We have three pilot customers who still place small parts into their assembly machines by hand, and they change parts every few weeks. I want an enclosed feeding cell for them. The operator tips loose parts into two drawers at the front, a camera finds those that lie right, and a robot arm hands them one at a time to the machine docked behind. The pilots should have cells this autumn, so nothing may wait months for tooling. After that we expect about 30 a year. Material and bought parts should stay under €45,000 a cell.

It runs two different parts at once, each up to 100 x 100 x 40 mm and 100 g, with a rib or boss 15 to 20 mm wide to hold it by. Plan for 25 kg in each drawer, a loading edge no higher than 1.15 m, and topping up one drawer while the other part keeps running. We need one part every 3 s. The arm must also carry 2 kg for later jobs. At a changeover the leftovers have to be out within 15 minutes. With the drawers shut it gets 2.1 x 1.3 m of floor, 2.4 m of height and 900 kg. It stands in a dry hall with single-phase 230 V, 2 kW at most, and air at 6 bar. It will be CE marked, so work to ISO 13857 and EN 60204-1.

The machine behind has a guard opening 910 mm wide, from 645 to 1,450 mm above the floor. Four M10 threads sit beside it, 990 mm apart, at heights of 700 and 1,400. Its nest is 400 mm behind our rear wall and 850 mm up. We weld, wire and assemble ourselves. Nearby we have moulders, foundries, machine shops, extruders, sheet-metal and coating firms, printing bureaus, rubber and plastics cutters and a board assembler.

The designer's answer:

**What the parts and the docked machine ask**

The parts change every few weeks, so nothing may be shaped around one part. A vibratory bowl sorts well, but its track is made for one part and two would be needed. I spread the parts on a flat, lit plate instead, and let the camera choose.

The worst loads are 25 kg in a drawer that is pulled out, and 2 kg on the arm at full speed. The guard opening sets the arm's height: everything that reaches the nest must pass under 1,450 mm.

**One arm between two lines**

Two arms would double the drives and the controller, which works against the cost aim. One arm at the rear, 135 mm inside the wall, needs 135 + 400 = 535 mm to reach the nest. Links of 300 and 275 mm give 575.

The parts lie flat and only need turning about the vertical. Four axes (SCARA) are enough, and a six-axis arm would add two joints for nothing. A delta arm would have to hang over both the plates and the machine behind.

Cables arching over the elbow would have only 112 mm between the arm's hood and the top of the opening. The leads therefore run through hollow joints, and the quill's top rises no higher than 1,422 mm. This is why I build the arm around bought hollow reducers.

Each lit field is 309 x 236 mm. Its outer front corner asks 566 mm of reach and 132.2° of shoulder, against a range of 132°, so a millimetre or two is lost there.

**From heap to single layer**

A belt in each drawer draws parts under a rubber flap and drops them about 130 mm onto a shaken trough. The flap is set 5 to 24 mm above the belt and yields to taller parts. The nearest steel above it is 51 mm up, so a 40 mm part passes.

Three translucent acetal plates line each trough, with a fixed backlight under the rear one. A camera lower down would stand in the arm's way, so it hangs from a roof beam. Its 25 mm lens is about 1,150 mm above the plate and images 326 mm onto about 7 mm of sensor.

Shaken forward, a trough empties over its open front into a chute 108 mm wide, and from there into a bin that is drawn out at the door.

**Drawers that fill while the arm works**

The plate lies at 810 mm, the belt at 939 and the loading edge at 1,148. The drawers come in with the carrier, through ports that end at 1,027 mm, so the top of each hopper is a collar that stands on its flared walls and is screwed to its front from outside. Each drawer comes out 350 mm, clear of most of the operator's shelf. Its belt stops, and the other line runs on.

Drawn out, the parts act 0.76 m beyond the middle of the slides' overlap, the drawer's own 26 kg about 0.40 m, and its collar's 4 kg 0.81 m. That makes 250 x 0.76 + 260 x 0.40 + 40 x 0.81 = 326 N m. A pair of slides rated 300 kg takes 2,943 x 0.175 = 515 N m on its 350 mm overlap.

The outer slide rail is the datum. The inner one follows its slide by ±3 mm and is then clamped, so welding errors don't jam the drawer.

**A light cabinet around a stiff carrier**

A 25 mm machined base plate would weigh 305 kg, 244 more than the 5 mm floor I use, and would bring the cell to about 950 kg. Folded steel posts and walls of 2 to 3 mm make frame and skin at once. A bolted profile frame would still need every panel.

Stiffness goes where the arm stands. At full shoulder speed the stretched, loaded arm pulls with about 5.8 kg m x 7.0² = 284 N, 550 mm above the deck, or 156 N m. Two 8 mm ribs, 150 deep, stand under the pedestal's walls, and bulkheads close the carrier to a box. I estimate 0.05 mm of give at the tool, still to be tested.

**Torque and force at each axis**

- **Shoulder:** a 400 W motor gives 1.27 x 80 = 102 N m. The reducer limits this to 63 rated and 137 peak. With an estimated 3.7 kg m², the motor's rotor included, 400°/s takes 3.7 x 7.0 / 137 = 0.19 s. Eight M6 screws at 7 kN hold 8 x 7,000 x 0.15 x 0.025 = 210 N m by friction.
- **Elbow:** 0.64 x 50 x 0.75 = 24 N m rated, 56 peak, at 650°/s.
- **Quill:** 125 N against about 30 N of weight with 2 kg. A brake holds it.
- **Roll:** 0.32 x 12.6 x 0.88 = 3.5 N m through two belt stages.
- **Gripper:** two jaws of 250 N on pads with a friction of 0.7 hold 350 N. With both joints at full speed, 2 kg ask 2 x 107 = 214 N.
- **Store belts:** 3 N m on a 25 mm radius pull 120 N, nearly half the weight of the parts.
- **Shakers:** the lengthwise stage moves about 18 kg with 180 N, or 10 m/s². Without help from its springs it keeps its full ±2 mm only up to about 11 Hz.

**Thirty cells a year**

No die or mould pays at this volume, and none would be ready by autumn. Nearly all of the cabinet is laser-cut and folded, then welded and powder-coated. The sheet that the parts rub on is bare 304 stainless, because a coating would wear off.

The arm's base and links are A356 sand castings with 1.2° of draft and 2.5 mm of stock where they are faced. The arm's covers are printed in nylon. Motors, reducers, bearings, slides, cameras and switchgear are bought.

**Leads, air and stopping**

Five leads and a 4 mm air hose, 15 mm over all, pass acetal sleeves of 19 mm bore. A loose coil behind each joint takes the twist.

A stop brakes the arm first. Half a second later it drops the contactors and the air, which is stop category 1. The door has a coded lock, and a sensor proves that the cell is docked. A spring of 70 N keeps the grip when the air goes.

**Putting it together, and getting back in**

Feeders and stores are built on the carrier outside the cabinet. The carrier slides in from the rear and is bolted down, and the arm follows through the same opening. The hoppers' collars are screwed on from the front. The robot controller comes out through the door after two screws. The pick plate lifts out after four. Two more free the clamp bars, and the other two plates are drawn back to its place.

**Check against the brief**

- **Floor space:** met. 1,905 x 1,155 of 2,100 x 1,300 mm, over drawers, rear connector, window frame and door handle.
- **Height:** met, 2,104 of 2,400 mm, over the roof screws.
- **Mass:** estimated at 707 of 900 kg without the hoods, to be weighed.
- **Parts of 100 x 100 x 40 mm:** met by size at gate and trough. The chute is wide enough, but only 56 mm are free between spout and drawer, so the tallest parts must be tried tipping into it. The jaws span 12 to 24 mm, which takes ribs of 15 to 20.
- **25 kg a drawer:** met in strength, 326 of 515 N m. Without its collar a hopper would hold about 7 litres level full, enough for dense steel parts only. The collar adds 4.2 x 2.8 x 1.36 dm = 16 litres, so parts that weigh 25 / 23 = 1.1 kg a litre when tipped in loose reach 25 kg. Missed by volume for lighter ones. Plastic parts would still not reach 25 kg, so I ask the buyer whether they have to.
- **Loading edge:** 1,148 of 1,150 mm as drawn, but not shown for a built cell. The errors of welding and levelling have to be added up, and the collar lowered if they exceed 2 mm.
- **Topping up while running:** met, each drawer stops only its own belt.
- **Payload of 2 kg:** grip and drives suffice on paper if the load's centre lies between the pads; to be tested at speed. Even with the quill up, the load bends it at the spline nut with 214 x 0.17 = 36 N m. With the hand's share added, this has to be checked against the maker's limit.
- **3 s a part:** to be tested. The moves add up to 2.4 s.
- **Nest and docking:** reach met with 40 mm to spare. The fingertips travel from 770 to 950 mm, and the holes match the four threads. Docking sensor, connector and air inlet stand out of the rear wall at a height of 420 mm, the sensor by 6 mm and the inlet by 14 without its hose, so I must ask the buyer for room in the machine's guard. The hoses' bow above the quill passes the opening closely and must be tried.
- **Changeover in 15 minutes:** to be tested. A full hopper's 23 litres fill the 12-litre bin twice, so emptying it counts too.
- **2 kW:** not shown. With 27 A to each shaker the cell would draw about 2,950 W for seconds, so the PLC lets only one trough shake at a time, and its amplifier holds the three coils to 18 A in all. That makes (15.3 + 18) A x 24 V / 0.9 + 1,100 W = 1,990 W. Whether the parts still spread fast enough has to be tried, and the draw from the mains measured, as the supplies' efficiency of 0.9 is assumed. At 0.88 it would be 2,008 W, so the coils' limit must come down until there is a reserve.
- **CE:** missed at the hoppers, the rest to be assessed, the wiring to EN 60204-1 included. The slots beside the drawers are 15 mm wide, and 22 at the slides. The flap yields to a finger at an estimated 10 N. The running belt lies bare in the open hopper, and a hand can follow it under the steel to its drum, less than 700 mm behind, where ISO 13857 asks 850 mm of distance. A fixed, clear hood on the front wall must enclose each shut hopper and its slots. How it closes round the drawer's sides and underside, lets the drawer out and leaves a grip on it has to be worked out. That grip must also keep hands off the collar's rear edge, which stops 4 mm from the front wall and can crush fingers when the drawer is pushed shut. Folded down by 60° the shelf would reach 1,139 mm and meet the far hopper, so its slot ends at 40° and stops it at 1,172 mm, which leaves 24 mm for the hood.
- **€45,000:** not costed; quotes have to be gathered and added up before release. One shared arm, folded sheet and the absence of dies serve it.
- **Pilots this autumn:** open. No die is needed, but the three castings need sand patterns. I have to ask for delivery times of these and of the reducers.

Three weak spots come from my own choices and stay open. The trough's walls stand 56 mm above the plate and the gripper's body only 52 mm above its fingertips, so parts along the walls may have to wait for another shake. Longer fingers or lower walls must cure this. The carrier only comes out after undocking, and with the hoppers' collars off. The power budget has no reserve, and the troughs have to take turns at shaking.

The model below doesn't have the hoods over the hoppers, and I won't release it without them.

design.py (build123d, millimetres) builds the pieces and their assembly, and ends with product, the parts list, where each made piece names the folder of its shop programs. Its other words: bodies: what moves as one, the first standing still; joins: how the copies of a body hold; joints: a tree, each at 0 in the pose drawn; stops: copies that meet at the end of a range; couples: gears, screws, belts and cables; cables: drawn only; order: each copy with the way it comes from, and how far; show: about six seconds of the product at work; carries: the load of its use; yearly: how many are made in a year; spec: the ratings, loads, sizes and flows of such a product; drives: what moves each axis; tools: tool points with their payload; tolerances: datums, sizes and fits that matter, by piece. Part 1 of 7:

FILE: design.py
"""Camera-guided bulk feeding cell: two belt stores, two backlit shakers and a SCARA arm in a sheet-steel cabinet."""

import math
from collections import namedtuple
from functools import cache

from build123d import *


X, Y, Z = Vector(1, 0, 0), Vector(0, 1, 0), Vector(0, 0, 1)
BOTH = (-1, 1)
CLEAR = {3: 3.4, 4: 4.5, 5: 5.5, 6: 6.6, 8: 9, 10: 11, 16: 17.5}  # ISO 273 medium
COUNTERBORE, SINK_D, SUNK = {8: 14.5, 10: 17.5}, {5: 11.4, 8: 18.1}, 0.1  # for ISO 4762, and for ISO 10642 with its head a little sunk
PITCH = {3: 0.5, 4: 0.7, 5: 0.8, 6: 1, 8: 1.25, 10: 1.5, 12: 1.75, 16: 2}
WELD_NUT = {4: (7, 3.5), 5: (9, 4.2), 16: (24, 13)}  # DIN 928: side, height
RIVET_HOLE = {4: 6, 5: 7, 6: 9, 8: 11}
# Rivet nuts as set: thread, the sheet that they grip, and where the thread starts and ends
RIVET_NUT = {"Lid rivet nut": (4, 2, 4, 10), "Rivet nut M4": (4, 3, 5, 10), "Rivet nut M5": (5, 3, 5, 12), "Rivet nut M6": (6, 3, 6, 14),
             "Deck rivet nut": (6, 4, 7, 16), "Long rivet nut M6": (6, 5, 8, 16), "Long rivet nut M8": (8, 5, 8, 18)}
FLANGE_NUT = {5: (8, 11.8, 5.2, 1.9), 6: (10, 14.2, 6, 0)}  # DIN 6926 and DIN 6923: across flats, flange, height, locking collar
SHIM = 1.6
EDGE_BREAK = 0.3  # on the cut edges of sheet that a hand meets
LEAD_IN, TIGHT, K5 = 0.5, 0.02, 0.006  # interference of a bearing: its outer ring in aluminium (N7), its inner ring on a ground seat (k5)
FRAME_T, PANEL_T, PANE_T = 3, 2, 6
SHEETS = FRAME_T + PANEL_T

# Cabinet. Its sheets are drawn from one datum: the middle of the rear wall, on the floor.
LENGTH, SIDE, HEIGHT = 1450, 535, 2100
FLOOR_Z, FLOOR_T = 100, 5
BASE_TUBE = (40, 80, 3)
FOOT_X, FOOT_Y, FOOT_OPENING = (168, LENGTH - 168), 364, 90
FOOT_CHANNEL_W, FOOT_CHANNEL_Z = 130, 45
FLOOR_DRAINS = [(x, s * 447, FLOOR_Z) for x in (285, LENGTH / 2, LENGTH - 285) for s in BOTH]
NEAR_POST, FAR_POST, END_POST, LIP = 142, 108, 80, 30
END_HALF = SIDE - END_POST
CAP_T, CAP_SIDE = 8, 78
ROOF_UNDER = HEIGHT - PANEL_T
POST_TOP = ROOF_UNDER - CAP_T
HEAD_Z, HEAD_LIP = 1965, 55
WAIST_Z = (1123, 1295)
REAR_OPENING_Z = (645, 1450)
ROOF_SEAM, ROOF_RIM, ROOF_LAP = -50, 82, 3
ROOF_PORT, ROOF_PORT_D, HEADER_SEAM, SCRIBE = (1325, 426), 12, [(x, 440, HEIGHT) for x in (120, LENGTH - 120)], 0.3
ROOF_BOLTS = [(x, s * (SIDE - 40), HEIGHT) for s in BOTH for x in (40, LENGTH - 40)]
BEAM_W, BEAM_Z, BEAM_NOTCH = 88, 2050, 7
LAMP_X, LAMP_D, LAMP_HALF, LAMP_DROP, LAMP_FIX, LAMP_FOOT = (194, LENGTH - 194), 40, 400, 28, 435, 4
GUSSET, GUSSET_Z = 58, 20
REAR_BOLTS = [(18, s * END_HALF, z) for s in BOTH for z in (170, 575)]
POST_HOLE_IN, POST_HOLES_Z = 32, [835 + 245 * k for k in range(4)]
DOCK_HOLES = [(0, s * (SIDE - END_POST / 2), z) for s in BOTH for z in (700, 1400)]  # M10 to the guard of the host machine
DOCK_SENSOR, DOCK_OUT, HOST_SOCKET = (-220, 420), 6, (-300, 420)
SENSOR_D, SENSOR_L, SENSOR_GAP, SENSOR_NUT = 12, 50, 3, (17, 4)  # M12 x 1

# Window band and panes
TUBE, TUBE_WALL = 50, 3
WINDOW_X, RAIL_Z, WIDE_STILE = 45, (1255, 1990), 100
WINDOW_Z = (RAIL_Z[0] + TUBE / 2, RAIL_Z[1] - TUBE / 2)
PANE_OUT, PANE_GAP, PANE_HOLE, DOOR_PANE_HOLE = 28, 2, 9, 8
TAB_W, TAB_L, TAB_T, TAB_HOLE = 40, 52, 6, 38
SIDE_TABS_X, FRONT_TABS_Y, PANEL_TABS_Z = (152, 722, 1292), (-470, -5), (200, 612, 1024)
PANEL_TABS_X, PANEL_EDGES_Z = [LENGTH / 2 + 290 * k for k in (-1, 0, 1)], (FLOOR_Z + LIP, WAIST_Z[0])  # on sill and waist rail
SIDE_RAIL_BOLTS_X, FRONT_RAIL_BOLTS_Y = (200, 725, 1250), (-400, -20)

# Far side: a glazed door on a tube frame, its jamb, and a dark panel
DOOR_X, DOOR_Z, DOOR_DEEP, DOOR_GAP = (111, 735), (105, 1960), 28, 3
DOOR_TUBE, DOOR_PLAY, JAMB_TUBE = 40, 1, (40, 80)
DOOR_BACK = SIDE - PANEL_T - DOOR_TUBE
STILES_X = [edge - s * (PANEL_T + DOOR_PLAY + DOOR_TUBE / 2) for edge, s in zip(DOOR_X, BOTH)]
DOOR_WINDOW_X, DOOR_WINDOW_Z, DOOR_LAP = (210, 665), (260, 1830), 26
DOOR_PANE_BOLTS = [(x, SIDE, z) for x in (DOOR_WINDOW_X[0] - 13, DOOR_WINDOW_X[1] + 13) for z in (290, 790, 1300, 1800)]
HINGE_X, HINGE_OUT, HINGE_Z, HINGE_LEAF_T = 109.5, 8, (400, 1660), 5
HINGE_HOLES = [(22, s * 16) for s in BOTH]
HANDLE_PITCH, HANDLE_OUT, DRIVER_HOLE = 100, 35, 12
DOOR_HANDLE = (STILES_X[1], SIDE, 1050)
JAMB_X, JAMB_Y = (DOOR_X[1] + DOOR_GAP, DOOR_X[1] + DOOR_GAP + JAMB_TUBE[0]), (SIDE - JAMB_TUBE[1], SIDE)
JAMB_Z = (FLOOR_Z + FLOOR_T, HEAD_Z - SHIM - FLOOR_T)  # between its feet; washers fill the gap at its top
JAMB_BOLT_Y, JAMB_BOLTS_X, JAMB_TONGUE, JAMB_SLOT = 489, (798, 832), (850, 26), 10
JAMB_BOLTS = [(x, JAMB_BOLT_Y) for x in JAMB_BOLTS_X]
GUARD_Y, GUARD_PITCH, GUARD_HALF, GUARD_H, GUARD_FOOT = 468, 60, 12, 38, 8
STRIKE_Z, STRIKE_H = (DOOR_HANDLE[2], DOOR_HANDLE[2] - 110), DOOR_BACK - GUARD_Y - GUARD_HALF  # guard lock behind the handle, magnetic catch under it
GUARD_BOLTS_Z = [z + s * GUARD_PITCH / 2 for z in STRIKE_Z for s in BOTH]
FAR_PANEL_X = (JAMB_X[1], LENGTH - FAR_POST)
FAR_PANEL_BOLT_Y, FAR_PANEL_BOLT_Z = SIDE - 18, (300, 1030, 1760)

# Control column, screen and shelf
COLUMN_X, COLUMN_Y, COLUMN_Z, COLUMN_LIP = 1637, (60, SIDE), (1255, 2016), 55
COLUMN_MID = sum(COLUMN_Y) / 2
COLUMN_BOLTS = [(LENGTH - FRAME_T, y, z) for y in (100, 495) for z in (1275, 1990)]
COLUMN_PORT, COLUMN_OPENING = (420, 1400), ((125, 452), (1325, 1770))
BEACON_AT, BEACON_HOLE, BEACON_PITCH = (1557, 449), 16, 44
PANEL_HALF, PANEL_Z, BEZEL_T = 220, (1330, 1753), 6
SCREEN_Y, SCREEN_Z = (COLUMN_MID - 200, COLUMN_MID + 200), (1491, 1721)  # the glass; its active area is 382 x 215
PANEL_CASE_W = 420
PANEL_BOLTS = [(COLUMN_X - FRAME_T, COLUMN_MID + s * 148, z) for s in BOTH for z in (1348, 1744)]
KEY_Z, KEYS_Y, STOP_Y, KEY_HOLE = 1397, (128, 183, 238, 293), 476, 22.3  # IEC 60947-5-1 mounting hole
SHELF_PIVOT, SHELF_TILT, SHELF_SWING = (1668, 1298), 15, (0, 40)  # it stops above the far hopper
SHELF_X, SHELF_TOP, SHELF_RIM, SHELF_FRONT, STOP_ARM = (-20, 150), 17, 30, 55, 30
CHEEK_HALF, FRICTION_D, FRICTION_T, WAVE_GAP = 219.5, 25, 1.6, 0.6
SHELF_HALF = CHEEK_HALF - FRAME_T - FRICTION_T
CHEEK_OUTLINE = [(32, -36), (97, 0), (147, -8), (156, 4), (118, 38)]
CHEEK_FOOT_Z, CHEEK_BOLTS, CHEEK_PEG = (-36, 28), [(CHEEK_HALF - 26, z) for z in (-22, 14)], (105, 28)
GRIP_HALF, GRIP_BOLT_Y, GRIP_BOLT_Z = 85, 60, -17

# Control cabinet, the stepped housing under the drawers
BOX_HALF, BOX_Z, BOX_DEEP, BOX_FRONT, LID_RIM, LID_GAP = 363, (20, 735), 161, 1620, 28, 1
GASKET_W, GASKET_T = 10, 10
SPACER_L, SPACERS = 15, [(s * y, z) for s in BOTH for y, z in ((250, 160), (320, 690))]
MOUNT_X, MOUNT_HALF, MOUNT_Z = LENGTH + PANEL_T + SPACER_L + FRAME_T, 340, (130, 710)
POWER_PORT, POWER_PORT_D, SIGNAL_PORT, SIGNAL_PORT_D = (0, 190), 70, (0, 668), 44
DIN_Z, DIN_HALF, DIN_FIX = (340, 540), 300, 288  # EN 60715 top-hat rail 35 x 7.5
LID_BOLT_X, LID_TOP_Y, LID_SIDE_Z = BOX_FRONT - 18, (-160, 160), (70, 380, 685)
ISOLATOR_AT, FAN_AT, GLAND_AT, FAN_PITCH = (1530, 640), (1530, 170), (1530, 70), 71.5
STROBE_AT, EARTH_AT, LID_EARTH, CARRIER_EARTH = (190, 220), (-230, 115), (-300, 200), (-110, 190)
BOARD_L, BOARD_W, BOARD_T, BOARD_LIFT = 84, 60, 1.6, 8
BOARD_HOLES = [(a * 38, b * 26) for a in BOTH for b in BOTH]
STROBE_PLUGS = {"supply": (-22, -22), "trigger": (14, -22), "near backlight": (-24, 22), "far backlight": (-8, 22), "near ring": (8, 22), "far ring": (24, 22)}
ARM_PLUGS = {"loom": (-27, -8.5), "encoder loom": (-27, 9.5), "J2": (-36, 0), "J3": (-24, 24), "J4": (-24, -24), "brake": (0, 24), "valve": (28, 24), "release": (14, 24)}
# Switchgear on the rails: rail, places along it, width, height, depth
SWITCHGEAR = {
    "Breaker": (0, (240,), 36, 90, 70),
    "Contactor": (0, (130, 180), 45, 80, 95),
    "Power supply": (0, (-118, -48, 22), 65, 125, 120),  # for the control, the near shaker and the far shaker
    "Terminal strip": (0, (-225,), 110, 55, 45),
    "Safety PLC": (1, (115,), 150, 100, 75),
    "Ethernet switch": (1, (220,), 50, 110, 90),
    "Shaker amplifier": (1, (-215, -135), 70, 130, 110),
}

# Carrier
CARRIER_T = 4
DECK_X, DECK_HALF, DECK_Z, DECK_RIM = (100, 1335), 400, 595, 100
WALL_X, WALL_Y, WALL_FOOT, WALL_LIP = (110, 1310), 170, 280, 40
WALL_MID = sum(WALL_X) / 2
DOORWAY_X, DOORWAY_TOP = (160, 680), 350  # in the far wall, behind the door
CARRIER_BOLTS = [(WALL_MID + dx, s * 262, FLOOR_Z + CARRIER_T) for s, rear in zip(BOTH, (-450, -575)) for dx in (rear, 0, 450)]
VENT_X, VENT_Z, VENT_DEEP = (112, 672), (110, 328), 70
VENT_HOLE, VENT_PITCH, VENT_COUNT, VENT_MID = 30, 49, (9, 3), (384, 212)
ARM_PORT, LINE_PORT, PORT_D = 330, 1020, 70
STRAP_W, STRAP_LIP, STRAP_TOP = 75, 19, 1002
STRAP_BOLTS_X, STRAP_BOLT_Z, STRAP_HOLE_Z, STRAP_SLOT = (-16, 16), 988, 625, 10
OUTER_STRAPS_X, INNER_STRAPS_X = (818, 1155), (755, 1285)
PEDESTAL_X, PEDESTAL_TUBE, PEDESTAL_STOCK, PEDESTAL_T = 172, (120, 160, 5), 20, 19
CROSS_RIB_T, CROSS_RIB_H, OUTRIGGER_TIP = 8, 150, 25
DRAWER_SENSOR_Z = 880
CONTROLLER_X, CONTROLLER_HALF, CONTROLLER_H, CONTROLLER_FOOT = (200, 580), 140, 180, 3
CONTROLLER_FLANGES = (-CONTROLLER_HALF - 24, CONTROLLER_HALF + 60)
CONTROLLER_STUDS, CONTROLLER_BOLTS = ([(x, y) for x in (260, 540)] for y in (CONTROLLER_FLANGES[0] + 12, CONTROLLER_FLANGES[1] - 12))
STUD_NECK, PLUG_L = 10, 34
# The controller's plugs and the hatch of its back-up cell face the door: x, height, diameter
CONTROLLER_PLUGS = {"24 V": (555, 75, 15), "safety": (520, 75, 15), "mains": (475, 75, 28), "Ethernet": (430, 75, 15), "arm signal": (362, 140, 15), "arm power": (ARM_PORT - 12, 140, 28)}
CELL_HATCH = ((220, 270), (115, 160))
AIR_AT, AIR_PITCH = (280, 420), 110

# Feeder and store of one line: y is counted from the line's middle.
LINE_Y = 230
TUB_X, TUB_HALF, TUB_RIM = (388, 1325), 135, 95
FEEDER_X, FEEDER_Z, NOSE_R, TAIL_R = (250, 1347), (680, 790), 40, 35
TUB_BOLTS = [(x, s * 100) for x in (620, 1290) for s in BOTH]
TUB_HANDLES_X, TUB_HANDLE_Z, TUB_PORT, TUB_PORT_D, SPARE_PORT_X = (530, 1260), 668, (985, 630), 26, 745
TROUGH_X, TROUGH_HALF, TROUGH_Z, TROUGH_RIM, LEDGE = (250, 1325), 140, 794, 64, 22
SPOUT_X = 1355
STAGE_X, STAGE_H, STAGE_EAR, STAGE_STROKE = sum(TROUGH_X) / 2, 43, 8, 2
STAGE_BOLTS = [(a * 65, b * 40) for a in BOTH for b in BOTH]
STAGE_RIBS_X = [STAGE_X + s * 78 for s in BOTH]  # the deck is ribbed on both sides of the stages
BULKHEADS_X = (STAGE_RIBS_X[0] - CARRIER_T / 2, 1266)
CROSS_RIBS_X = (*[PEDESTAL_X + s * (PEDESTAL_TUBE[0] - CROSS_RIB_T) / 2 for s in BOTH], STAGE_RIBS_X[1])
LIFT_BOLTS = [(a * 30, b * 30) for a in BOTH for b in BOTH]
PLATE_CARRIER_T, CROSS_BAR, SADDLE_T, SADDLE_HALF = 8, 36, 20, 128
PLATE_PITCH = (TROUGH_X[1] - TROUGH_X[0] - 2 * PANEL_T) / 3  # three like plates line a trough
PLATE_GAP, PLATE_CHAMFER = 0.5, 2
PLATES_X = [STAGE_X - PLATE_PITCH, STAGE_X, STAGE_X + PLATE_PITCH - PLATE_GAP]  # the front one is shut in between its neighbour and the hooks' sleeves
PLATE_BOLT_X, PLATE_BOLT_Y, PLATE_HOLE, PLATE_SLEEVE_D = 100, 127, 9, 8
PLATE_BOLTS = [(a * PLATE_BOLT_X, b * PLATE_BOLT_Y) for a in BOTH for b in BOTH]
# Rubber holds the plates down, and sleeves set its squeeze. Four cushions press the pick plate with 800 N, two strips each of the others with 300 N;
# at a friction of 0.2 these pass on 60 N, and the shaker's peak asks 9 N of a plate
CUSHION_D, CUSHION_T, CUSHION_SET, PLATE_WASHER_T = 15, 2.5, 2, 1.2
STRIP_X, STRIP_W, STRIP_T, STRIP_SET = (705, 1318), 10, 6, 4
BAR_X, BAR_Y, BAR_H = (676, 1332.5), (113, 137), 38
HOOK_X = PLATES_X[2] + (PLATE_PITCH + PLATE_SLEEVE_D) / 2
PICK_BOLTS = [(PLATES_X[0] + u, v) for u, v in PLATE_BOLTS]
BAR_BOLTS, HOOK_BOLTS = ([(x, s * PLATE_BOLT_Y) for s in BOTH] for x in (PLATES_X[1] - PLATE_BOLT_X, HOOK_X))
CLAMP_BOLTS = PICK_BOLTS + BAR_BOLTS + HOOK_BOLTS
SADDLE_BOLTS = [(a * PLATE_PITCH / 2, b * y) for a in BOTH for b in BOTH for y in (85, 115)]
FIELD_X, BACKLIGHT_T = (255, 581), 22
BACKLIGHT_BOLTS = [(x, FEEDER_Z[1] - 11) for x in (290, 545)]
RING_AT, RING_D, RING_PITCH, RING_HOLE = (1016, 838), 84, 40, (967, 761)
STORE_X, STORE_HALF, STORE_Z, FLARE_X, FLARE = (712, 1870), 120, (860, 982), 1430, (24, 26)
LOW_FLARE = 0.7  # the share of the flare that runs on under the cover
STORE_TOP, STORE_LIP = 1148, 14
COLLAR_X, COLLAR_FOOT, COLLAR_HALF, COLLAR_EDGE, COLLAR_BOLTS = 1454, 872, 115, 28, [(s * 80, z) for s in BOTH for z in (885, 995)]
ROLLER_D, ROLLER_HALF, ROLLER_Z, DRUM_X, TAIL_X = 50, 110, 912, 742, 1830
BELT_T, BELT_HALF, BELT_STRETCH, ROLLER_CROWN = 1.5, 108, 3, 1
BELT_TOP = ROLLER_Z + ROLLER_D / 2 + BELT_T
GUIDE_Z, GUIDE_SLOPE = (BELT_TOP + 1.5, STORE_Z[1] - 5), (16, 11)
SKIRT_X, SKIRT_RISE, SKIRT_HALF = TAIL_X - 8, 14, (98.5, 115.8)  # half its width at tip and heel
BED_X, BED_RIM, BED_NOSE_X, BED_NOSE, BED_NOSE_ANGLE = (785, 1622), 56, 1788, 14, 20
STORE_FLOOR_X, STORE_FLOOR_RIM, STORE_FLOOR_BOLTS = (1000, 1866), 16, [(x, 872.5) for x in (1130, 1400)]
PLUG_HOLES = [(x, z) for x in (934, 1028, 1321, 1417, 1515, 1612) for z in (889, 927)] + [(1603, 961), (1777, 961)]
TENSION_BOLTS, TENSION_SLOT = [(x, z) for x in (1697, 1747) for z in (888, 926)], 20
TENSION_WINDOW, TENSION_X, TENSION_Z, TENSION_T = (1651, 907, 24, 42), (1682, 1848), (879, 934), 6
JACK_X, JACK_Y, JACK_BLOCK, JACK_L = 1669, 113, (8, 12, 24), 30
SLIDE_X, SLIDE_L, SLIDE_T, SLIDE_H, SLIDE_Z, DRAWER_TRAVEL = 720, 700, 22, 43, 962, 350  # telescopic rail of size 43
SLIDE_BOLTS_X = (945, 1060, 1370)
SLIDE_RAIL_X, SLIDE_RAIL_Z, SLIDE_RAIL_T = (715, 1425), (SLIDE_Z - SLIDE_H / 2, 1030), 6
RAIL_IN = STORE_HALF + SLIDE_T
RAIL_OUT = RAIL_IN + SLIDE_RAIL_T
RAIL_LEDGE = (40, 15)
COVER_X, COVER_TOP, COVER_RIM, COVER_FRONT, COVER_HALF = (708, 1432), 1062, 56, 42, 150
COVER_BOLTS = [(x, 1018) for x in (745, 1395)]
# The outer rail is a store's datum. The inner one follows its slide, by SIDE_PLAY either way, and is then clamped on the caps of its straps
INNER_RAIL_T, INNER_RAIL_TOP, SIDE_PLAY = 5, COVER_TOP - COVER_RIM, 3
INNER_OUT, CAP_W, CAP_BOLT_Y = RAIL_IN + 2 * INNER_RAIL_T + SIDE_PLAY, 32, 17
CAP_Z = INNER_RAIL_TOP - INNER_RAIL_T - CAP_T
# The gate rides on the drawer: a rubber flap under a bridge, and a hood behind them
GATE_X, GATE_T, GATE_HALF, GATE_H, GATE_CORNER = FLARE_X + PANEL_T, 6, 114, 62, (12, 9)
GATE_GAP, GATE_RANGE, GATE_OPENING = 10, (5, 24), 51  # over the belt: the flap as set, at least and at most, and the nearest steel
GATE_EDGE = BELT_TOP + GATE_OPENING + 0.5
GATE_BAR_H, GATE_BOLT_Y, GATE_LEG = 18, 100, 10
GATE_BOLT_Z = GATE_EDGE + GATE_BAR_H / 2
HOOD_X, HOOD_Z = (FLARE_X - DRAWER_TRAVEL - 5, FLARE_X), (969, 1017)
# Shaken toward the front, the troughs empty down a chute into a bin behind the door
CHUTE_X, CHUTE_Y, CHUTE_FLANGE, CHUTE_Z, CHUTE_SHALLOW = DECK_X[1] + 4, (-400, 440), 32, (250, FEEDER_Z[1]), 130
CHUTE_START, CHUTE_OUTLET, CHUTE_SLOPE, CHUTE_THROAT_Z = 780, 295, 35, 450
CHUTE_BOLTS = [(LENGTH, y - 15, z) for y, z in ((CHUTE_Y[0], 715), (CHUTE_Y[1], 715), (CHUTE_Y[1], CHUTE_THROAT_Z + 20))]
CHUTE_SLOT, CHUTE_SLOTS_Y = 8, [a * LINE_Y + b * (TUB_HALF + FRAME_T / 2) for a in BOTH for b in BOTH]  # for the tails of the feeders' sides
BIN, BIN_WALL, BIN_Y = (600, 156, 140), 2.5, 290
DRAWER_PORT = [(135, 856), (135, 933), (142, 940), (142, 985), (158, 998), (158, 1027)]  # one side, notched for the slide and the flare
CAMERA_X, CAMERA_WEB, CAMERA_BEAM = sum(FIELD_X) / 2, 30, 47
CAMERA_Z, RING_LIGHT_Z = (-48, -6), -66  # under the beam

J1_X, FOOT_Z, LINK_1, LINK_2 = 135, 760, 300, 275
J1_RANGE, J2_RANGE, J3_RANGE = 132, 150, (-170, 10)
DRAFT, CAST_R, CAST_STOCK = 1.2, 4, 2.5
BASE_R, BASE_BOX, BASE_HALF, BASE_H, BASE_WALL, BASE_ROOF = 76, 115, 62, 243, 8, 16
ARM_FOOT_X, ARM_FOOT_HALF, ARM_FOOT_T, ARM_SPOT_D = (-105, 85), 92, 15, 18
ARM_BOLTS = [(x, s * 75) for x in (-85, 65) for s in BOTH]  # M8 on 150 x 150
ARM_DOWELS = [(-55, s * 78) for s in BOTH]
SOCKET_X, SOCKET_HALF, SOCKET_Z, SOCKET_T = -110.5, 42, (35, 135), 4
SOCKET_BOLTS = [(s * 35, z) for s in BOTH for z in (SOCKET_Z[0] + 7, SOCKET_Z[1] - 7)]
POWER_SOCKET, SIGNAL_SOCKET, AIR_SOCKET = (0, 69), (-14, 103), (14, 103)
STATUS_X, STATUS_LAMP, STATUS_SPOT_D = -109.5, (-34, 163), 20

# A joint is drawn from its seat, with the output toward +z and the motor toward -z.
Joint = namedtuple("Joint", "outer bolt_circle race cup stack ratio")
J1 = Joint(outer=107, bolt_circle=96, race=80, cup=63, stack=50, ratio=80)  # strain wave size 25, 400 W
J2 = Joint(outer=93, bolt_circle=82, race=68, cup=52, stack=30, ratio=50)  # strain wave size 20, 200 W
FLANGE_T, SPLINE_TOP, RACE_TOP, JOINT_H, RECESS, OUTPUT_T = 8, 22, 44, 48, 2, 10
BARREL_D, STATOR_D, STATOR_TOP, ROTOR_SEAT, ROTOR_D, WINDING_ROOM = 72, 60, -14, 33, 41, 12
SHAFT_D, SHAFT_BORE, SHAFT_TOP, SHAFT_FLAT = 30, 24, 25, 13.8
WAVE_Z, CLIP_GROOVE, CLIP_T = (10, 21), (28.6, 1.6), 1.5  # DIN 471
BEARING_6806, BEARING_698, BEARING_6001 = (30, 42, 7), (8, 19, 6), (12, 28, 8)
SEAL_D, TOP_BEARING_Z, PRELOAD_GAP = 37, -6, 2
SHIELD_T, SPIGOT, SHIELD_CIRCLE, ENCODER_D, ENCODER_H = 8, 4, 66, 57, 18
LEAD_SLOT_X, LEAD_SLOT, LEAD_TRAVEL, LEAD_R = -35, 7, 11, 32.5  # the stator's lead leaves along the axis, inside the barrel's diameter
OUTPUT_CIRCLE, REDUCER_SEAT = 50, 38.5
OUTPUT_DOWEL_SEAT, OUTPUT_DOWEL_SLIP, OUTPUT_DOWEL_PROUD = 3.99, 4.02, 4  # ISO 2338, 4 m6: pressed into the first link, a slip fit in the output ring
SLEEVE_D, SLEEVE_BORE, SLEEVE_SEAT, SLEEVE_NECK, SLEEVE_FLANGE, SLEEVE_FLANGE_T, SLEEVE_PLAY = 22, 19, 23, 28, 33, 2, 0.5
SLEEVE_END_PLAY = 1.5  # room for the acetal to grow when the motor is hot
V_RING_H, V_RING_W = 4, 6  # V-22A: height of its section, and fitted width
SEAL_CAP_D, SEAL_CAP_SEAT, SEAL_CAP_T = 35, 2, 3  # counterface for a V-22A
GUIDE_H, GUIDE_SEAT, GUIDE_FOOT, GUIDE_BOLTS = 12, 6, 3, [(0, s * 23) for s in BOTH]
LOOM_CIRCLE, LOOM_Z, LOOM_CLAMP_X = 10, 20, 190
COIL_R, COIL_TURNS, COIL_PITCH, COIL_LEAD = 36, 1.5, 17, 45  # the slack in the leads behind each joint
BASE_CLAMP_X, BRIDGE_CLAMP, LEAD_BOW = -56, (113, -COIL_R), 50

# A hard stop is a dog on the first link that meets a pad on each flank of a block, OVERRUN degrees beyond the joint's range.
# Squeezed to about half, a pad takes the loaded arm at full speed: 91 J at the shoulder, 37 J at the elbow.
Stop = namedtuple("Stop", "range dog_x dog_angle pad_r pad_z pad_t")
J1_STOP = Stop(J1_RANGE, dog_x=(55, 76), dog_angle=18, pad_r=(58, 80), pad_z=(12, 41), pad_t=20)
J2_STOP = Stop(J2_RANGE, dog_x=(48, 59), dog_angle=8, pad_r=(49, 60), pad_z=(11, 37), pad_t=15)
OVERRUN, STOP_GRIP = 2, 22
J1_DOG_BOLTS, J1_STOP_BOLTS = [(65.5, s * 10.5) for s in BOTH], [(72, 0), (93, 0)]
J1_STOP_STEP, J1_STOP_END, J1_STOP_FOOT = 84, 104, 12
J2_DOG_BOLTS, J2_STOP_BOLTS = [(68, s * 17) for s in BOTH], [(82, s * 11) for s in BOTH]
J2_DOG_END, J2_DOG_HALF, J2_DOG_FOOT = 79, 28, (-3, 7)
J2_STOP_X, J2_STOP_HALF = (65, 72, 93), 22

LINK_1_END, LINK_1_HALF, LINK_1_H, LINK_1_CORNER, LINK_1_EDGE = 65, 60, 50, 36, 11
WELL_X, WELL_HALF, CHANNEL_X, CHANNEL_HALF = (-40, 118), 36, (86, 340), 43
WEB, SPOT_FACE, SPOT_D = RECESS + OUTPUT_T, 1.5, 62
CHANNEL_TOP = LINK_1_H - WEB - SPOT_FACE
OUTPUTS = [(J1, 0, 0, Z), (J2, LINK_1, LINK_1_H, -Z)]  # where each reducer's output sits: its axis, the link's face, and the way in
TOP_LID_BOLTS = [(x, s * 41.5) for x in (-18, 100) for s in BOTH]
UNDER_LID_BOLTS = [(x, s * 49.5) for x in (112, 215, 318) for s in BOTH]
TOP_LID_X, TOP_LID_HALF, UNDER_LID_X, UNDER_LID_HALF = (-48, 126), 46.5, (78, 350), 55

# Second link: heights are counted from the seat of J2, under its deck.
ELBOW_R, TIP_R, FLANK_R = 68, 46, 700
SKIRT_Z, CEILING_Z, STEP_Z, LINK_2_TOP, LINK_2_WALL, RIB_X, RIB_T = -38, -2, 1, 13, 6, 118, 6
COVER_WALL, COVER_INSET, COVER_PLAY, COVER_LEAN, COVER_EDGE, COVER_SEAM = 2.5, 0.8, 0.3, 2.5, 20, 105
CROWN = [(-75, 184), (50, 193), (330, 143)]
COVER_BOLTS_X, COVER_BOLT_Z = ((20, 85), (140, 240)), 7
PAD_X, PAD_HALF, PAD_Z, PAD_T, FITTINGS, RELEASE_X = (180, 238), 20, 183, 3, [(226, s * 9) for s in BOTH], 198
BRIDGE_Z, BRIDGE_T, BRIDGE_X, BRIDGE_HALF, BRIDGE_TIP_R = 60, 8, (48, 215), 50, 36
BRIDGE_TOP = BRIDGE_Z + BRIDGE_T
PILLARS = [(x, s * y) for x, y in ((128, 45), (235, 38)) for s in BOTH]
J3_MOTOR, J4_MOTOR, IDLER = (80, 23), (80, -23), (189.3, 0)  # for belts of 525, 351 and 300
TAKE_UP, PILOT_DEEP, SHAFT_SLOT, NUT_SLOT, NUT_DEEP = 2.5, 3, 14, 7.2, 4  # motors and idler slide both ways by TAKE_UP to tension the belts
SERVO_SIDE, SERVO_L, SERVO_PILOT, SERVO_CIRCLE, SERVO_SHAFT, BRAKE_L, SERVO_ENCODER_L = 40, 60, 30, 46, 30, 26, 18
IDLER_D, IDLER_FLANGE, IDLER_CIRCLE, IDLER_Z, IDLER_FLAT = 28, 56, 44, -15, 3.4
BOARD_AT, VALVE_AT, VALVE_PITCH = (184, -6), (170, 38), 30
BELT_PITCH, BELT_W, BELT_BACK, PULLEY_W = 3, 9, 1.3, 12  # 3GT timing belt
J4_TEETH, J3_TEETH = (18, 64), (40, 48)
LEVEL_A, LEVEL_B, LEVEL_C = 19, 32, 45  # undersides of the pulleys: J4 output, J4 input, J3
QUILL_D, QUILL_BORE, QUILL_Z, QUILL_LEAD, QUILL_FLAT = 16, 11, (-83, 267), 16, 7
NUT_D, NUT_RING_D, NUT_FLANGE_D, NUT_FLANGE_T, NUT_CIRCLE, PULLEY_CIRCLE = 32, 48, 64, 6, 56, 24
NUT_PILOT = 3  # each nut's end centres its pulley
SPLINE_NUT_Z, SCREW_NUT_Z = (-23, LEVEL_A + NUT_PILOT), (LEVEL_C + PULLEY_W - NUT_PILOT, 85)
COLLAR_H, COLLARS_Z = 10, (-45, 257)
ADAPTER_D, ADAPTER_FLANGE, ADAPTER_H, ADAPTER_SEAT, ADAPTER_T, ADAPTER_BOLT, GRUB_Z = 30, 52, 46, 26, 6, 20, (32, 41)
HOSE_WINDOW_D, HOSE_WINDOW_Z, GRIPPER_DOWELS = 14, 15, [(s * 19, s * 9) for s in BOTH]
GRIPPER_PORT_Z, AIR_ELBOW_OUT, AIR_ELBOW_UP = 28, 15, 14
GRIPPER, JAW_STROKE, JAW_X, JAW_DROP, JAW_HALF, PINION_D = (76, 42, 44), 6, (6, 36), 10, 10, 6
GRIP_FORCE = 250  # pads with a friction of 0.7 hold 350 N; with shoulder and elbow both at full speed, 2 kg ask 215 N
FINGER_L, FINGER_T, FINGER_BOLTS = 42, 8, [(24, s * 5) for s in BOTH]
FINGER_PAD_T, FINGER_PAD_L = 1, 20
FINGER_X = JAW_X[0] + FINGER_PAD_T


# ---------------------------------------------------------------- features

def block(xs, ys, zs, mode=Mode.ADD):
    """A box between three pairs of limits."""
    with Locations((sum(xs) / 2, sum(ys) / 2, sum(zs) / 2)):
        Box(*(abs(b - a) for a, b in (xs, ys, zs)), mode=mode)


def pegs(points, d, length, along=Z, mode=Mode.ADD):
    """A cylinder from each point."""
    with Locations(*[Plane(Vector(p), z_dir=along) for p in points]):
        Cylinder(d / 2, length, align=(Align.CENTER, Align.CENTER, Align.MIN), mode=mode)


def holes(points, d, depth, along=-Z):
    pegs(points, d, depth, along, Mode.SUBTRACT)


def blind_threads(points, m, depth, along=-Z):
    """Tapped holes, with the core drilled three pitches deeper."""
    holes(points, m, depth, along)
    holes(points, m - PITCH[m], depth + 3 * PITCH[m], along)


def level(points, z):
    return [(p[0], p[1], z) for p in points]


def circle_of(d, count, start=0, about=(0, 0)):
    turns = [math.radians(start + 360 * k / count) for k in range(count)]
    return [(about[0] + d / 2 * math.cos(a), about[1] + d / 2 * math.sin(a)) for a in turns]


def span(middle, size):
    return middle - size / 2, middle + size / 2


def grown(limits, by):
    return limits[0] - by, limits[1] + by


def plate(xs, ys, r):
    """A rectangle with round corners, between two pairs of limits."""
    with BuildSketch(mode=Mode.PRIVATE) as sketch:
        with Locations((sum(xs) / 2, sum(ys) / 2)):
            RectangleRounded(abs(xs[1] - xs[0]), abs(ys[1] - ys[0]), r)
    return sketch.sketch


def outline(corners, r=0):
    """A polygon; a third number at a corner, or r, rounds it."""
    points = [c[:2] for c in corners]
    clockwise = sum((b[0] - a[0]) * (b[1] + a[1]) for a, b in zip(points, points[1:] + points[:1])) > 0
    with BuildSketch(mode=Mode.PRIVATE) as sketch:
        Polygon(*points[::-1 if clockwise else 1], align=None)
        for corner in corners:
            if radius := corner[2] if len(corner) > 2 else r:
                fillet(sketch.vertices().sort_by_distance((*corner[:2], 0))[0], radius)
    return sketch.sketch


def symmetric(half):
    """Corners, and their images on the other side of the second axis."""
    return half + [(-u, *rest) for u, *rest in half[::-1]]


def about_x(half):
    """The outline of these corners and of their images on the other side of the first axis."""
    return outline(half + [(x, -y, *rest) for x, y, *rest in half[::-1]])


def slots(centres, length, width, angle=0):
    with BuildSketch(mode=Mode.PRIVATE) as sketch:
        with Locations(*centres):
            SlotOverall(length, width, rotation=angle)
    return sketch.sketch


def prism(sketch, axis, limits, mode=Mode.ADD):
    """Extrudes a sketch drawn in (y, z), (x, z) or (x, y) between two limits along X, Y or Z."""
    low, high = sorted(limits)
    plane = {X: Plane.YZ.offset(low), Y: Plane.XZ.offset(-low), Z: Plane.XY.offset(low)}[axis]
    extrude(plane * sketch, high - low, dir=axis, mode=mode)


def turned(profile, mode=Mode.ADD):
    """Revolves a half section of (diameter, z) corners about z; a third number rounds a corner."""
    revolve(Plane.XZ * outline([(d / 2, *rest) for d, *rest in profile]), Axis.Z, mode=mode)


def ring(bore, d, zs, mode=Mode.ADD):
    turned([(bore, zs[0]), (d, zs[0]), (d, zs[1]), (bore, zs[1])], mode)


def hexagon(flats, zs):
    with BuildSketch(mode=Mode.PRIVATE) as sketch:
        RegularPolygon(flats / 2, 6, major_radius=False)
    prism(sketch.sketch, Z, zs)


def folded(path, t, r=None):
    """The section of a sheet bent along path, with the metal on the side to which the path first turns."""
    r, points = r or t, [Vector(*p) for p in path]
    ways = [(b - a).normalized() for a, b in zip(points, points[1:])]
    turns = [math.copysign(1, a.cross(b).Z) for a, b in zip(ways, ways[1:])]
    normals = [Z.cross(way) * turns[0] for way in ways]
    backs = [p + (a + b) * (t / (1 + a.dot(b))) for p, a, b in zip(points, normals[:1] + normals, normals + normals[-1:])]
    radii = [0, *(r + t if turn == turns[0] else r for turn in turns), 0]
    face = [(p.X, p.Y, radius) for p, radius in zip(points, radii)]
    back = [(p.X, p.Y, radius and 2 * r + t - radius) for p, radius in zip(backs, radii)]
    return outline(face + back[::-1])


def pan(plane, us, vs, t, rims, closed=False):
    """A sheet on the plane with its edges folded up along the normal; rims: their heights at low u, high u, low v, high v.
    closed: the rims meet edge to edge, and the corners are welded shut."""
    u0, u1, v0, v1 = (edge + way * 2 * t * bool(rim) for edge, way, rim in zip((*us, *vs), (1, -1, 1, -1), rims))
    extrude(plane * outline([(u0, v0), (u1, v0), (u1, v1), (u0, v1)]), t, dir=plane.z_dir)
    u, v = (u0 + u1) / 2, (v0 + v1) / 2
    edges = [((us[0], v), -plane.x_dir, v1 - v0), ((us[1], v), plane.x_dir, v1 - v0), ((u, vs[0]), -plane.y_dir, u1 - u0), ((u, vs[1]), plane.y_dir, u1 - u0)]
    for (middle, outward, length), rim in zip(edges, rims):
        if rim:
            across = Plane(plane.from_local_coords(middle), x_dir=outward, z_dir=outward.cross(plane.z_dir))
            extrude(across * folded([(-3 * t, 0), (0, 0), (0, rim)], t), length / 2, both=True)
            if closed:
                extrude(across * outline([(-t, 2 * t), (0, 2 * t), (0, rim), (-t, rim)]), length / 2 + t - 0.1, both=True)


def facing_back(x):
    """The plane of a wall whose rims point to the rear: u is -y, v is z."""
    return Plane((x, 0, 0), x_dir=-Y, z_dir=-X)


def facing_down(z):
    """The plane of a lid whose rims hang down: u is x, v is -y."""
    return Plane((0, 0, z), x_dir=X, z_dir=-Z)


def box_tube(w, h, wall, xs, start=-X, end=X):
    """Hollow section along x, w across y; start and end are the outward normals of its cuts."""
    r, spare = 1.5 * wall, max(w, h)
    prism(plate(span(0, w), span(0, h), r), X, grown(xs, spare))
    prism(plate(span(0, w - 2 * wall), span(0, h - 2 * wall), r - wall), X, grown(xs, spare), Mode.SUBTRACT)
    for x, normal in zip(xs, (start, end)):
        split(bisect_by=Plane((x, 0, 0), z_dir=normal), keep=Keep.BOTTOM)


def drafted(sketch, z0, z1, edge=0):
    """A casting's body or pocket that narrows from z0 to z1, with its far edge rounded."""
    with BuildPart(mode=Mode.PRIVATE) as body:
        extrude((Plane.XY.offset(z0) if z1 > z0 else facing_down(z0)) * sketch, abs(z1 - z0), taper=DRAFT)
        if edge:
            fillet(body.edges().group_by(Axis.Z)[-1 if z1 > z0 else 0], edge)
    return body.part


# ---------------------------------------------------------------- cabinet

def mitred_base_tube(length):
    with BuildPart() as tube:
        box_tube(*BASE_TUBE, span(0, length - BASE_TUBE[0]), Y - X, Y + X)
    return tube.part


@cache
def make_long_base_tube():
    return mitred_base_tube(LENGTH)


@cache
def make_short_base_tube():
    return mitred_base_tube(2 * SIDE)


@cache
def make_foot_channel():
    half, high = FOOT_CHANNEL_W / 2, FLOOR_Z - FLOOR_T - FOOT_CHANNEL_Z
    with BuildPart() as channel:
        prism(folded([(-half, high), (-half, 0), (half, 0), (half, high)], FLOOR_T), Y, span(0, 2 * (SIDE - BASE_TUBE[0])))
        holes([(0, s * FOOT_Y, 0) for s in BOTH], CLEAR[16], FLOOR_T, Z)
    return channel.part


def make_floor_plate():
    with BuildPart() as floor:
        prism(plate((0, LENGTH), (-SIDE, SIDE), 4), Z, (FLOOR_Z - FLOOR_T, FLOOR_Z))
        holes([(x, s * FOOT_Y, FLOOR_Z) for x in FOOT_X for s in BOTH], FOOT_OPENING, FLOOR_T)
        holes(FLOOR_DRAINS, 9, FLOOR_T)
        holes(level(CARRIER_BOLTS, FLOOR_Z), RIVET_HOLE[8], FLOOR_T)
        holes(level(CONTROLLER_BOLTS + CONTROLLER_STUDS + JAMB_BOLTS, FLOOR_Z), RIVET_HOLE[6], FLOOR_T)
    return floor.part


@cache
def make_gusset():
    with BuildPart() as gusset:
        prism(outline([(0, 0), (GUSSET, 0), (GUSSET, 5), (5, GUSSET), (0, GUSSET)]), Z, span(0, FLOOR_T))
    return gusset.part


def post_section(leg, corner=(0, 0), ways=(1, 1)):
    path = [(LIP, END_POST), (0, END_POST), (0, 0), (leg, 0), (leg, LIP)]
    return folded([(corner[0] + ways[0] * u, corner[1] + ways[1] * v) for u, v in path], FRAME_T)


def make_near_rear_post():
    with BuildPart() as post:
        prism(post_section(NEAR_POST, (0, -SIDE)), Z, (FLOOR_Z, POST_TOP))
        holes(REAR_BOLTS[:2], RIVET_HOLE[5], FRAME_T, -Y)
        holes(DOCK_HOLES[:2], CLEAR[10], FRAME_T, X)
    return post.part


def make_near_front_post():
    with BuildPart() as post:
        prism(post_section(NEAR_POST, (LENGTH, -SIDE), (-1, 1)), Z, (FLOOR_Z, POST_TOP))
    return post.part


def make_far_rear_post():
    with BuildPart() as post:
        prism(post_section(FAR_POST, (0, SIDE), (1, -1)), Z, (FLOOR_Z, POST_TOP))
        holes(REAR_BOLTS[2:], RIVET_HOLE[5], FRAME_T, Y)
        holes(DOCK_HOLES[2:], CLEAR[10], FRAME_T, X)
        holes([(POST_HOLE_IN, SIDE, z) for z in POST_HOLES_Z], 7, FRAME_T, -Y)
        holes([(0, SIDE - POST_HOLE_IN, z) for z in POST_HOLES_Z], 7, FRAME_T, X)
        holes([(HINGE_X - u, SIDE, z + v) for z in HINGE_Z for u, v in HINGE_HOLES], RIVET_HOLE[6], FRAME_T, -Y)
    return post.part


def make_far_front_post():
    with BuildPart() as post:
        prism(post_section(FAR_POST, (LENGTH, SIDE), (-1, -1)), Z, (FLOOR_Z, POST_TOP))
        holes(COLUMN_BOLTS[2:], CLEAR[6], FRAME_T, X)
        holes([(FAR_PANEL_X[1], FAR_PANEL_BOLT_Y, z) for z in FAR_PANEL_BOLT_Z], RIVET_HOLE[5], FRAME_T, X)
    return post.part


@cache
def make_post_cap():
    with BuildPart() as cap:
        prism(plate(span(0, CAP_SIDE), span(0, CAP_SIDE), 5), Z, (0, CAP_T))
        holes([(0, 0, CAP_T)], 8, CAP_T)
    return cap.part


def channel(face, inward, zs, lip):
    """The section of a rail that lies open toward the inside of the cabinet."""
    return folded([(face + inward * lip, zs[0]), (face, zs[0]), (face, zs[1]), (face + inward * lip, zs[1])], FRAME_T)


def make_near_header():
    with BuildPart() as header:
        prism(channel(-SIDE, 1, (HEAD_Z, ROOF_UNDER), HEAD_LIP), X, (NEAR_POST, LENGTH - NEAR_POST))
        holes([(x, -SIDE, RAIL_Z[1]) for x in SIDE_RAIL_BOLTS_X], CLEAR[6], FRAME_T, Y)
    return header.part


def make_far_header():
    with BuildPart() as header:
        prism(channel(SIDE, -1, (HEAD_Z, ROOF_UNDER), HEAD_LIP), X, (FAR_POST, LENGTH - FAR_POST))
        holes(level(JAMB_BOLTS, HEAD_Z), RIVET_HOLE[6], FRAME_T, Z)
    return header.part


def make_rear_header():
    with BuildPart() as header:
        prism(channel(0, 1, (HEAD_Z, ROOF_UNDER), HEAD_LIP), Y, (-END_HALF, END_HALF))
    return header.part


def make_front_header():
    with BuildPart() as header:
        prism(channel(LENGTH, -1, (HEAD_Z, ROOF_UNDER), HEAD_LIP), Y, (-END_HALF, END_HALF))
        holes([(LENGTH - FRAME_T, y, RAIL_Z[1]) for y in FRONT_RAIL_BOLTS_Y] + [COLUMN_BOLTS[1]], CLEAR[6], FRAME_T, X)
    return header.part

def make_waist_rail():
    with BuildPart() as rail:
        prism(channel(-SIDE, 1, WAIST_Z, LIP), X, (NEAR_POST, LENGTH - NEAR_POST))
        holes([(x, -SIDE, RAIL_Z[0]) for x in SIDE_RAIL_BOLTS_X], CLEAR[6], FRAME_T, Y)
    return rail.part


def make_sill():
    y = -SIDE + PANE_T + 1
    with BuildPart() as sill:
        prism(folded([(y, FLOOR_Z + LIP), (y, FLOOR_Z), (y + LIP, FLOOR_Z)], FRAME_T), X, (NEAR_POST + 2, LENGTH - NEAR_POST - 2))
    return sill.part


def cable_ports(xs):
    """The ways from the control cabinet into the cell, for power and for signals"""
    for port, d in ((POWER_PORT, POWER_PORT_D), (SIGNAL_PORT, SIGNAL_PORT_D)):
        holes([(xs[0], *port)], d, xs[1] - xs[0], X)


def make_front_wall():
    xs = (LENGTH - FRAME_T, LENGTH)
    with BuildPart() as wall:
        pan(facing_back(LENGTH), (-END_HALF, END_HALF), (FLOOR_Z, WAIST_Z[1]), FRAME_T, (LIP, LIP, 0, LIP))
        for s in BOTH:
            prism(Pos(s * LINE_Y, 0) * outline(symmetric(DRAWER_PORT), 3), X, xs, Mode.SUBTRACT)
        holes([(xs[0], y, RAIL_Z[0]) for y in FRONT_RAIL_BOLTS_Y] + [COLUMN_BOLTS[0]], CLEAR[6], FRAME_T, X)
        holes([(xs[0], *p) for p in (*SPACERS, EARTH_AT)], CLEAR[6], FRAME_T, X)
        holes(CHUTE_BOLTS, CLEAR[5], FRAME_T, -X)
        cable_ports(xs)
    return wall.part


def make_upper_rear_panel():
    with BuildPart() as panel:
        pan(Plane.YZ, (-END_HALF, END_HALF), (REAR_OPENING_Z[1], HEAD_Z), PANEL_T, [LIP] * 4)
    return panel.part


def make_lower_rear_panel():
    """Washers fill the gap at its far edge. The opening above it docks to the guard of the machine that the cell feeds."""
    with BuildPart() as panel:
        pan(Plane.YZ, (-END_HALF, END_HALF - SHIM), (FLOOR_Z, REAR_OPENING_Z[0]), PANEL_T, [LIP] * 4)
        holes(REAR_BOLTS[:2], CLEAR[5], PANEL_T, Y)
        holes(REAR_BOLTS[2:], CLEAR[5], PANEL_T + SHIM, -Y)
        holes([(0, AIR_AT[0] + s * AIR_PITCH / 2, AIR_AT[1]) for s in BOTH], CLEAR[4], PANEL_T, X)
        holes([(0, *AIR_AT)], 18, PANEL_T, X)  # air inlet
        holes([(0, *DOCK_SENSOR), (0, *HOST_SOCKET)], SENSOR_D + 0.5, PANEL_T, X)
    return panel.part


@cache
def make_roof_beam():
    """The roof lies on its legs; its ends are notched to go into the headers."""
    half, high = BEAM_W / 2, ROOF_UNDER - BEAM_Z
    with BuildPart() as beam:
        prism(folded([(-half, high), (-half, 0), (half, 0), (half, high)], FRAME_T), Y, span(0, 2 * (SIDE - FRAME_T)))
        for s in BOTH:
            block((-half, half), (s * (SIDE - HEAD_LIP - 5), s * SIDE), (high - BEAM_NOTCH, high), Mode.SUBTRACT)
        holes([(0, s * LAMP_FIX, 0) for s in BOTH], RIVET_HOLE[5], FRAME_T, Z)
        holes([(0, s * LINE_Y + e * 30, 0) for s in BOTH for e in BOTH], RIVET_HOLE[5], FRAME_T, Z)  # for the cameras
    return beam.part


def roof_section(ys, rims, bolts):
    with BuildPart() as roof:
        pan(facing_down(HEIGHT), (-ROOF_LAP, LENGTH + ROOF_LAP), (-ys[1], -ys[0]), PANEL_T, rims)
        holes(bolts, CLEAR[8], PANEL_T)
    return roof.part


def make_near_roof():
    return roof_section((-SIDE - ROOF_LAP, ROOF_SEAM - 0.5), (ROOF_RIM, ROOF_RIM, 0, ROOF_RIM), ROOF_BOLTS[:2])


def make_far_roof():
    (rear, y, _), (front, *_) = HEADER_SEAM
    with BuildPart() as roof:
        add(roof_section((ROOF_SEAM, SIDE + ROOF_LAP), (ROOF_RIM, ROOF_RIM, ROOF_RIM, 0), ROOF_BOLTS[2:]))
        holes(level([ROOF_PORT], HEIGHT), ROOF_PORT_D, PANEL_T)
        block((rear, front), span(y, SCRIBE), (HEIGHT - SCRIBE, HEIGHT), Mode.SUBTRACT)  # the seam along the header is scribed
    return roof.part


# ---------------------------------------------------------------- windows and door

def side_rail(up):
    with BuildPart() as rail:
        box_tube(TUBE, TUBE, TUBE_WALL, (WINDOW_X + TUBE / 2, LENGTH + TUBE / 2), -X - Z * up, X + Y)
        holes([(x, TUBE / 2, 0) for x in SIDE_RAIL_BOLTS_X], RIVET_HOLE[6], TUBE_WALL, -Y)
    return rail.part


def make_lower_side_rail():
    return side_rail(-1)


def make_upper_side_rail():
    return side_rail(1)


@cache
def make_front_rail():
    with BuildPart() as rail:
        box_tube(TUBE, TUBE, TUBE_WALL, (-SIDE - TUBE / 2, COLUMN_Y[0] - 1), Y - X)
        holes([(y, TUBE / 2, 0) for y in FRONT_RAIL_BOLTS_Y], RIVET_HOLE[6], TUBE_WALL, -Y)
    return rail.part


def make_rear_stile():
    with BuildPart() as stile:
        box_tube(TUBE, TUBE, TUBE_WALL, RAIL_Z, Y - X, Y + X)
    return stile.part


def square_stile(width):
    with BuildPart() as stile:
        box_tube(width, TUBE, TUBE_WALL, WINDOW_Z)
        holes([(WINDOW_Z[0] + 25, 0, -TUBE / 2)], 3.5, TUBE_WALL, Z)  # vent for welding
    return stile.part


def make_wide_stile():
    return square_stile(WIDE_STILE)


def make_corner_stile():
    return square_stile(TUBE)


@cache
def make_pane_tab():
    half = TAB_W / 2
    with BuildPart() as tab:
        prism(outline([(-half, 0), (half, 0), (half, TAB_L, 10), (-half, TAB_L, 10)]), Z, (-TAB_T, 0))
        holes([(0, TAB_HOLE, 0)], 6, TAB_T)
    return tab.part


def pane(us, vs, bolts, d):
    """A pane drawn flat; its holes leave room for the plastic to grow."""
    with BuildPart() as sheet:
        prism(plate(us, vs, 5), Z, (0, PANE_T))
        holes(level(bolts, PANE_T), d, PANE_T)
    return sheet.part


WINDOW_BOLTS_Z = grown(WINDOW_Z, -TAB_HOLE)


def make_side_pane():
    return pane(grown((WINDOW_X + TUBE, LENGTH - WIDE_STILE), -PANE_GAP), grown(WINDOW_Z, -PANE_GAP), [(x, z) for x in SIDE_TABS_X for z in WINDOW_BOLTS_Z], PANE_HOLE)


def make_front_pane():
    return pane(grown((-SIDE, COLUMN_Y[0]), -PANE_GAP), grown(WINDOW_Z, -PANE_GAP), [(y, z) for y in FRONT_TABS_Y for z in WINDOW_BOLTS_Z], PANE_HOLE)


def make_side_panel():  # clear, so that the feeders and the carrier can be seen from outside
    opening = (NEAR_POST, LENGTH - NEAR_POST)
    bolts = [(x, z) for x in grown(opening, -TAB_HOLE) for z in PANEL_TABS_Z] + [(x, z) for x in PANEL_TABS_X for z in grown(PANEL_EDGES_Z, -TAB_HOLE)]
    return pane(grown(opening, -PANE_GAP), grown((FLOOR_Z, WAIST_Z[0]), -PANE_GAP), bolts, PANE_HOLE)


def make_door_pane():
    return pane(grown(DOOR_WINDOW_X, DOOR_LAP), grown(DOOR_WINDOW_Z, DOOR_LAP), [(x, z) for x, _, z in DOOR_PANE_BOLTS], DOOR_PANE_HOLE)


def make_door():
    """The skin; it is stitch-welded on its frame."""
    with BuildPart() as door:
        pan(Plane.XZ.offset(-SIDE), DOOR_X, DOOR_Z, PANEL_T, [DOOR_DEEP] * 4)
        prism(plate(DOOR_WINDOW_X, DOOR_WINDOW_Z, 10), Y, (SIDE - PANEL_T, SIDE), Mode.SUBTRACT)
        holes(DOOR_PANE_BOLTS, CLEAR[5], PANEL_T, -Y)
        holes([(HINGE_X + u, SIDE, z + v) for z in HINGE_Z for u, v in HINGE_HOLES], RIVET_HOLE[6], PANEL_T, -Y)
        holes([(DOOR_HANDLE[0], SIDE, z) for z in span(DOOR_HANDLE[2], HANDLE_PITCH)], CLEAR[6], PANEL_T, -Y)
    return door.part


# Stiles and jamb are drawn along x, with their outer face toward +z.
STILE_Z = grown(DOOR_Z, -2 * PANEL_T)
DOOR_RAIL_X = grown(STILES_X, -DOOR_TUBE / 2)


def make_hinge_stile():
    with BuildPart() as stile:
        box_tube(DOOR_TUBE, DOOR_TUBE, TUBE_WALL, STILE_Z)
        holes([(z + v, HINGE_X + u - STILES_X[0], DOOR_TUBE / 2) for z in HINGE_Z for u, v in HINGE_HOLES], RIVET_HOLE[6], TUBE_WALL)
    return stile.part


def make_lock_stile():
    with BuildPart() as stile:
        box_tube(DOOR_TUBE, DOOR_TUBE, TUBE_WALL, STILE_Z)
        holes([(z, 0, DOOR_TUBE / 2) for z in span(DOOR_HANDLE[2], HANDLE_PITCH)], CLEAR[6], TUBE_WALL)
        holes([(z, 0, -DOOR_TUBE / 2) for z in span(DOOR_HANDLE[2], HANDLE_PITCH)], DRIVER_HOLE, TUBE_WALL, Z)
        holes([(z, 0, -DOOR_TUBE / 2) for z in GUARD_BOLTS_Z], RIVET_HOLE[4], TUBE_WALL, Z)
    return stile.part


@cache
def make_door_rail():
    with BuildPart() as rail:
        box_tube(DOOR_TUBE, DOOR_TUBE, TUBE_WALL, DOOR_RAIL_X)
        holes([(DOOR_RAIL_X[0] + 25, -DOOR_TUBE / 2, 0)], 3.5, TUBE_WALL, Y)  # vent for welding
    return rail.part


def make_jamb():
    """Carries the guard lock and the catch on one side, and the far panel's edge on the other"""
    side, middle = JAMB_TUBE[0] / 2, sum(JAMB_Y) / 2
    with BuildPart() as jamb:
        box_tube(*JAMB_TUBE, TUBE_WALL, JAMB_Z)
        holes([(z, -side, GUARD_Y - middle) for z in GUARD_BOLTS_Z], RIVET_HOLE[4], TUBE_WALL, Y)
        holes([(z, side, FAR_PANEL_BOLT_Y - middle) for z in FAR_PANEL_BOLT_Z], RIVET_HOLE[5], TUBE_WALL, -Y)
    return jamb.part


@cache
def make_jamb_foot():
    """Its slots set the door's gap"""
    (rear, front), (inner, outer), (end, wide) = JAMB_X, JAMB_Y, JAMB_TONGUE
    low, high = span(JAMB_BOLT_Y, wide)
    with BuildPart() as foot:
        prism(outline([(rear, inner), (front, inner), (end, low), (end, high), (front, high), (front, outer), (rear, outer)], 3), Z, (0, FLOOR_T))
        prism(slots(JAMB_BOLTS, JAMB_SLOT, CLEAR[6]), Z, (0, FLOOR_T), Mode.SUBTRACT)
    return foot.part


def make_far_panel():
    with BuildPart() as panel:
        pan(Plane.XZ.offset(-SIDE), FAR_PANEL_X, (FLOOR_Z, HEAD_Z - SHIM), PANEL_T, [LIP] * 4)
        for x, way in zip(FAR_PANEL_X, (X, -X)):
            holes([(x, FAR_PANEL_BOLT_Y, z) for z in FAR_PANEL_BOLT_Z], CLEAR[5], PANEL_T, way)
    return panel.part


# ---------------------------------------------------------------- control column and shelf

def make_column_shell():
    back, (near, far) = LENGTH + FRAME_T, COLUMN_Y
    path = [(back, near + COLUMN_LIP), (back, near), (COLUMN_X, near), (COLUMN_X, far), (back, far), (back, far - COLUMN_LIP)]
    with BuildPart() as shell:
        prism(folded(path, FRAME_T), Z, grown(COLUMN_Z, -FRAME_T))
        prism(plate(span(COLUMN_MID, PANEL_CASE_W + 4), (KEY_Z - 32, PANEL_Z[1] - 18), 4), X, (COLUMN_X - FRAME_T, COLUMN_X), Mode.SUBTRACT)
        holes(PANEL_BOLTS, CLEAR[5], FRAME_T, X)
        holes([(back, y, z) for _, y, z in COLUMN_BOLTS], RIVET_HOLE[6], FRAME_T, X)
        holes([(COLUMN_X, COLUMN_MID + s * y, SHELF_PIVOT[1] + z) for s in BOTH for y, z in CHEEK_BOLTS], RIVET_HOLE[5], FRAME_T, -X)
    return shell.part


def column_lid():
    prism(plate((LENGTH + FRAME_T, COLUMN_X), COLUMN_Y, 2 * FRAME_T), Z, (0, FRAME_T))
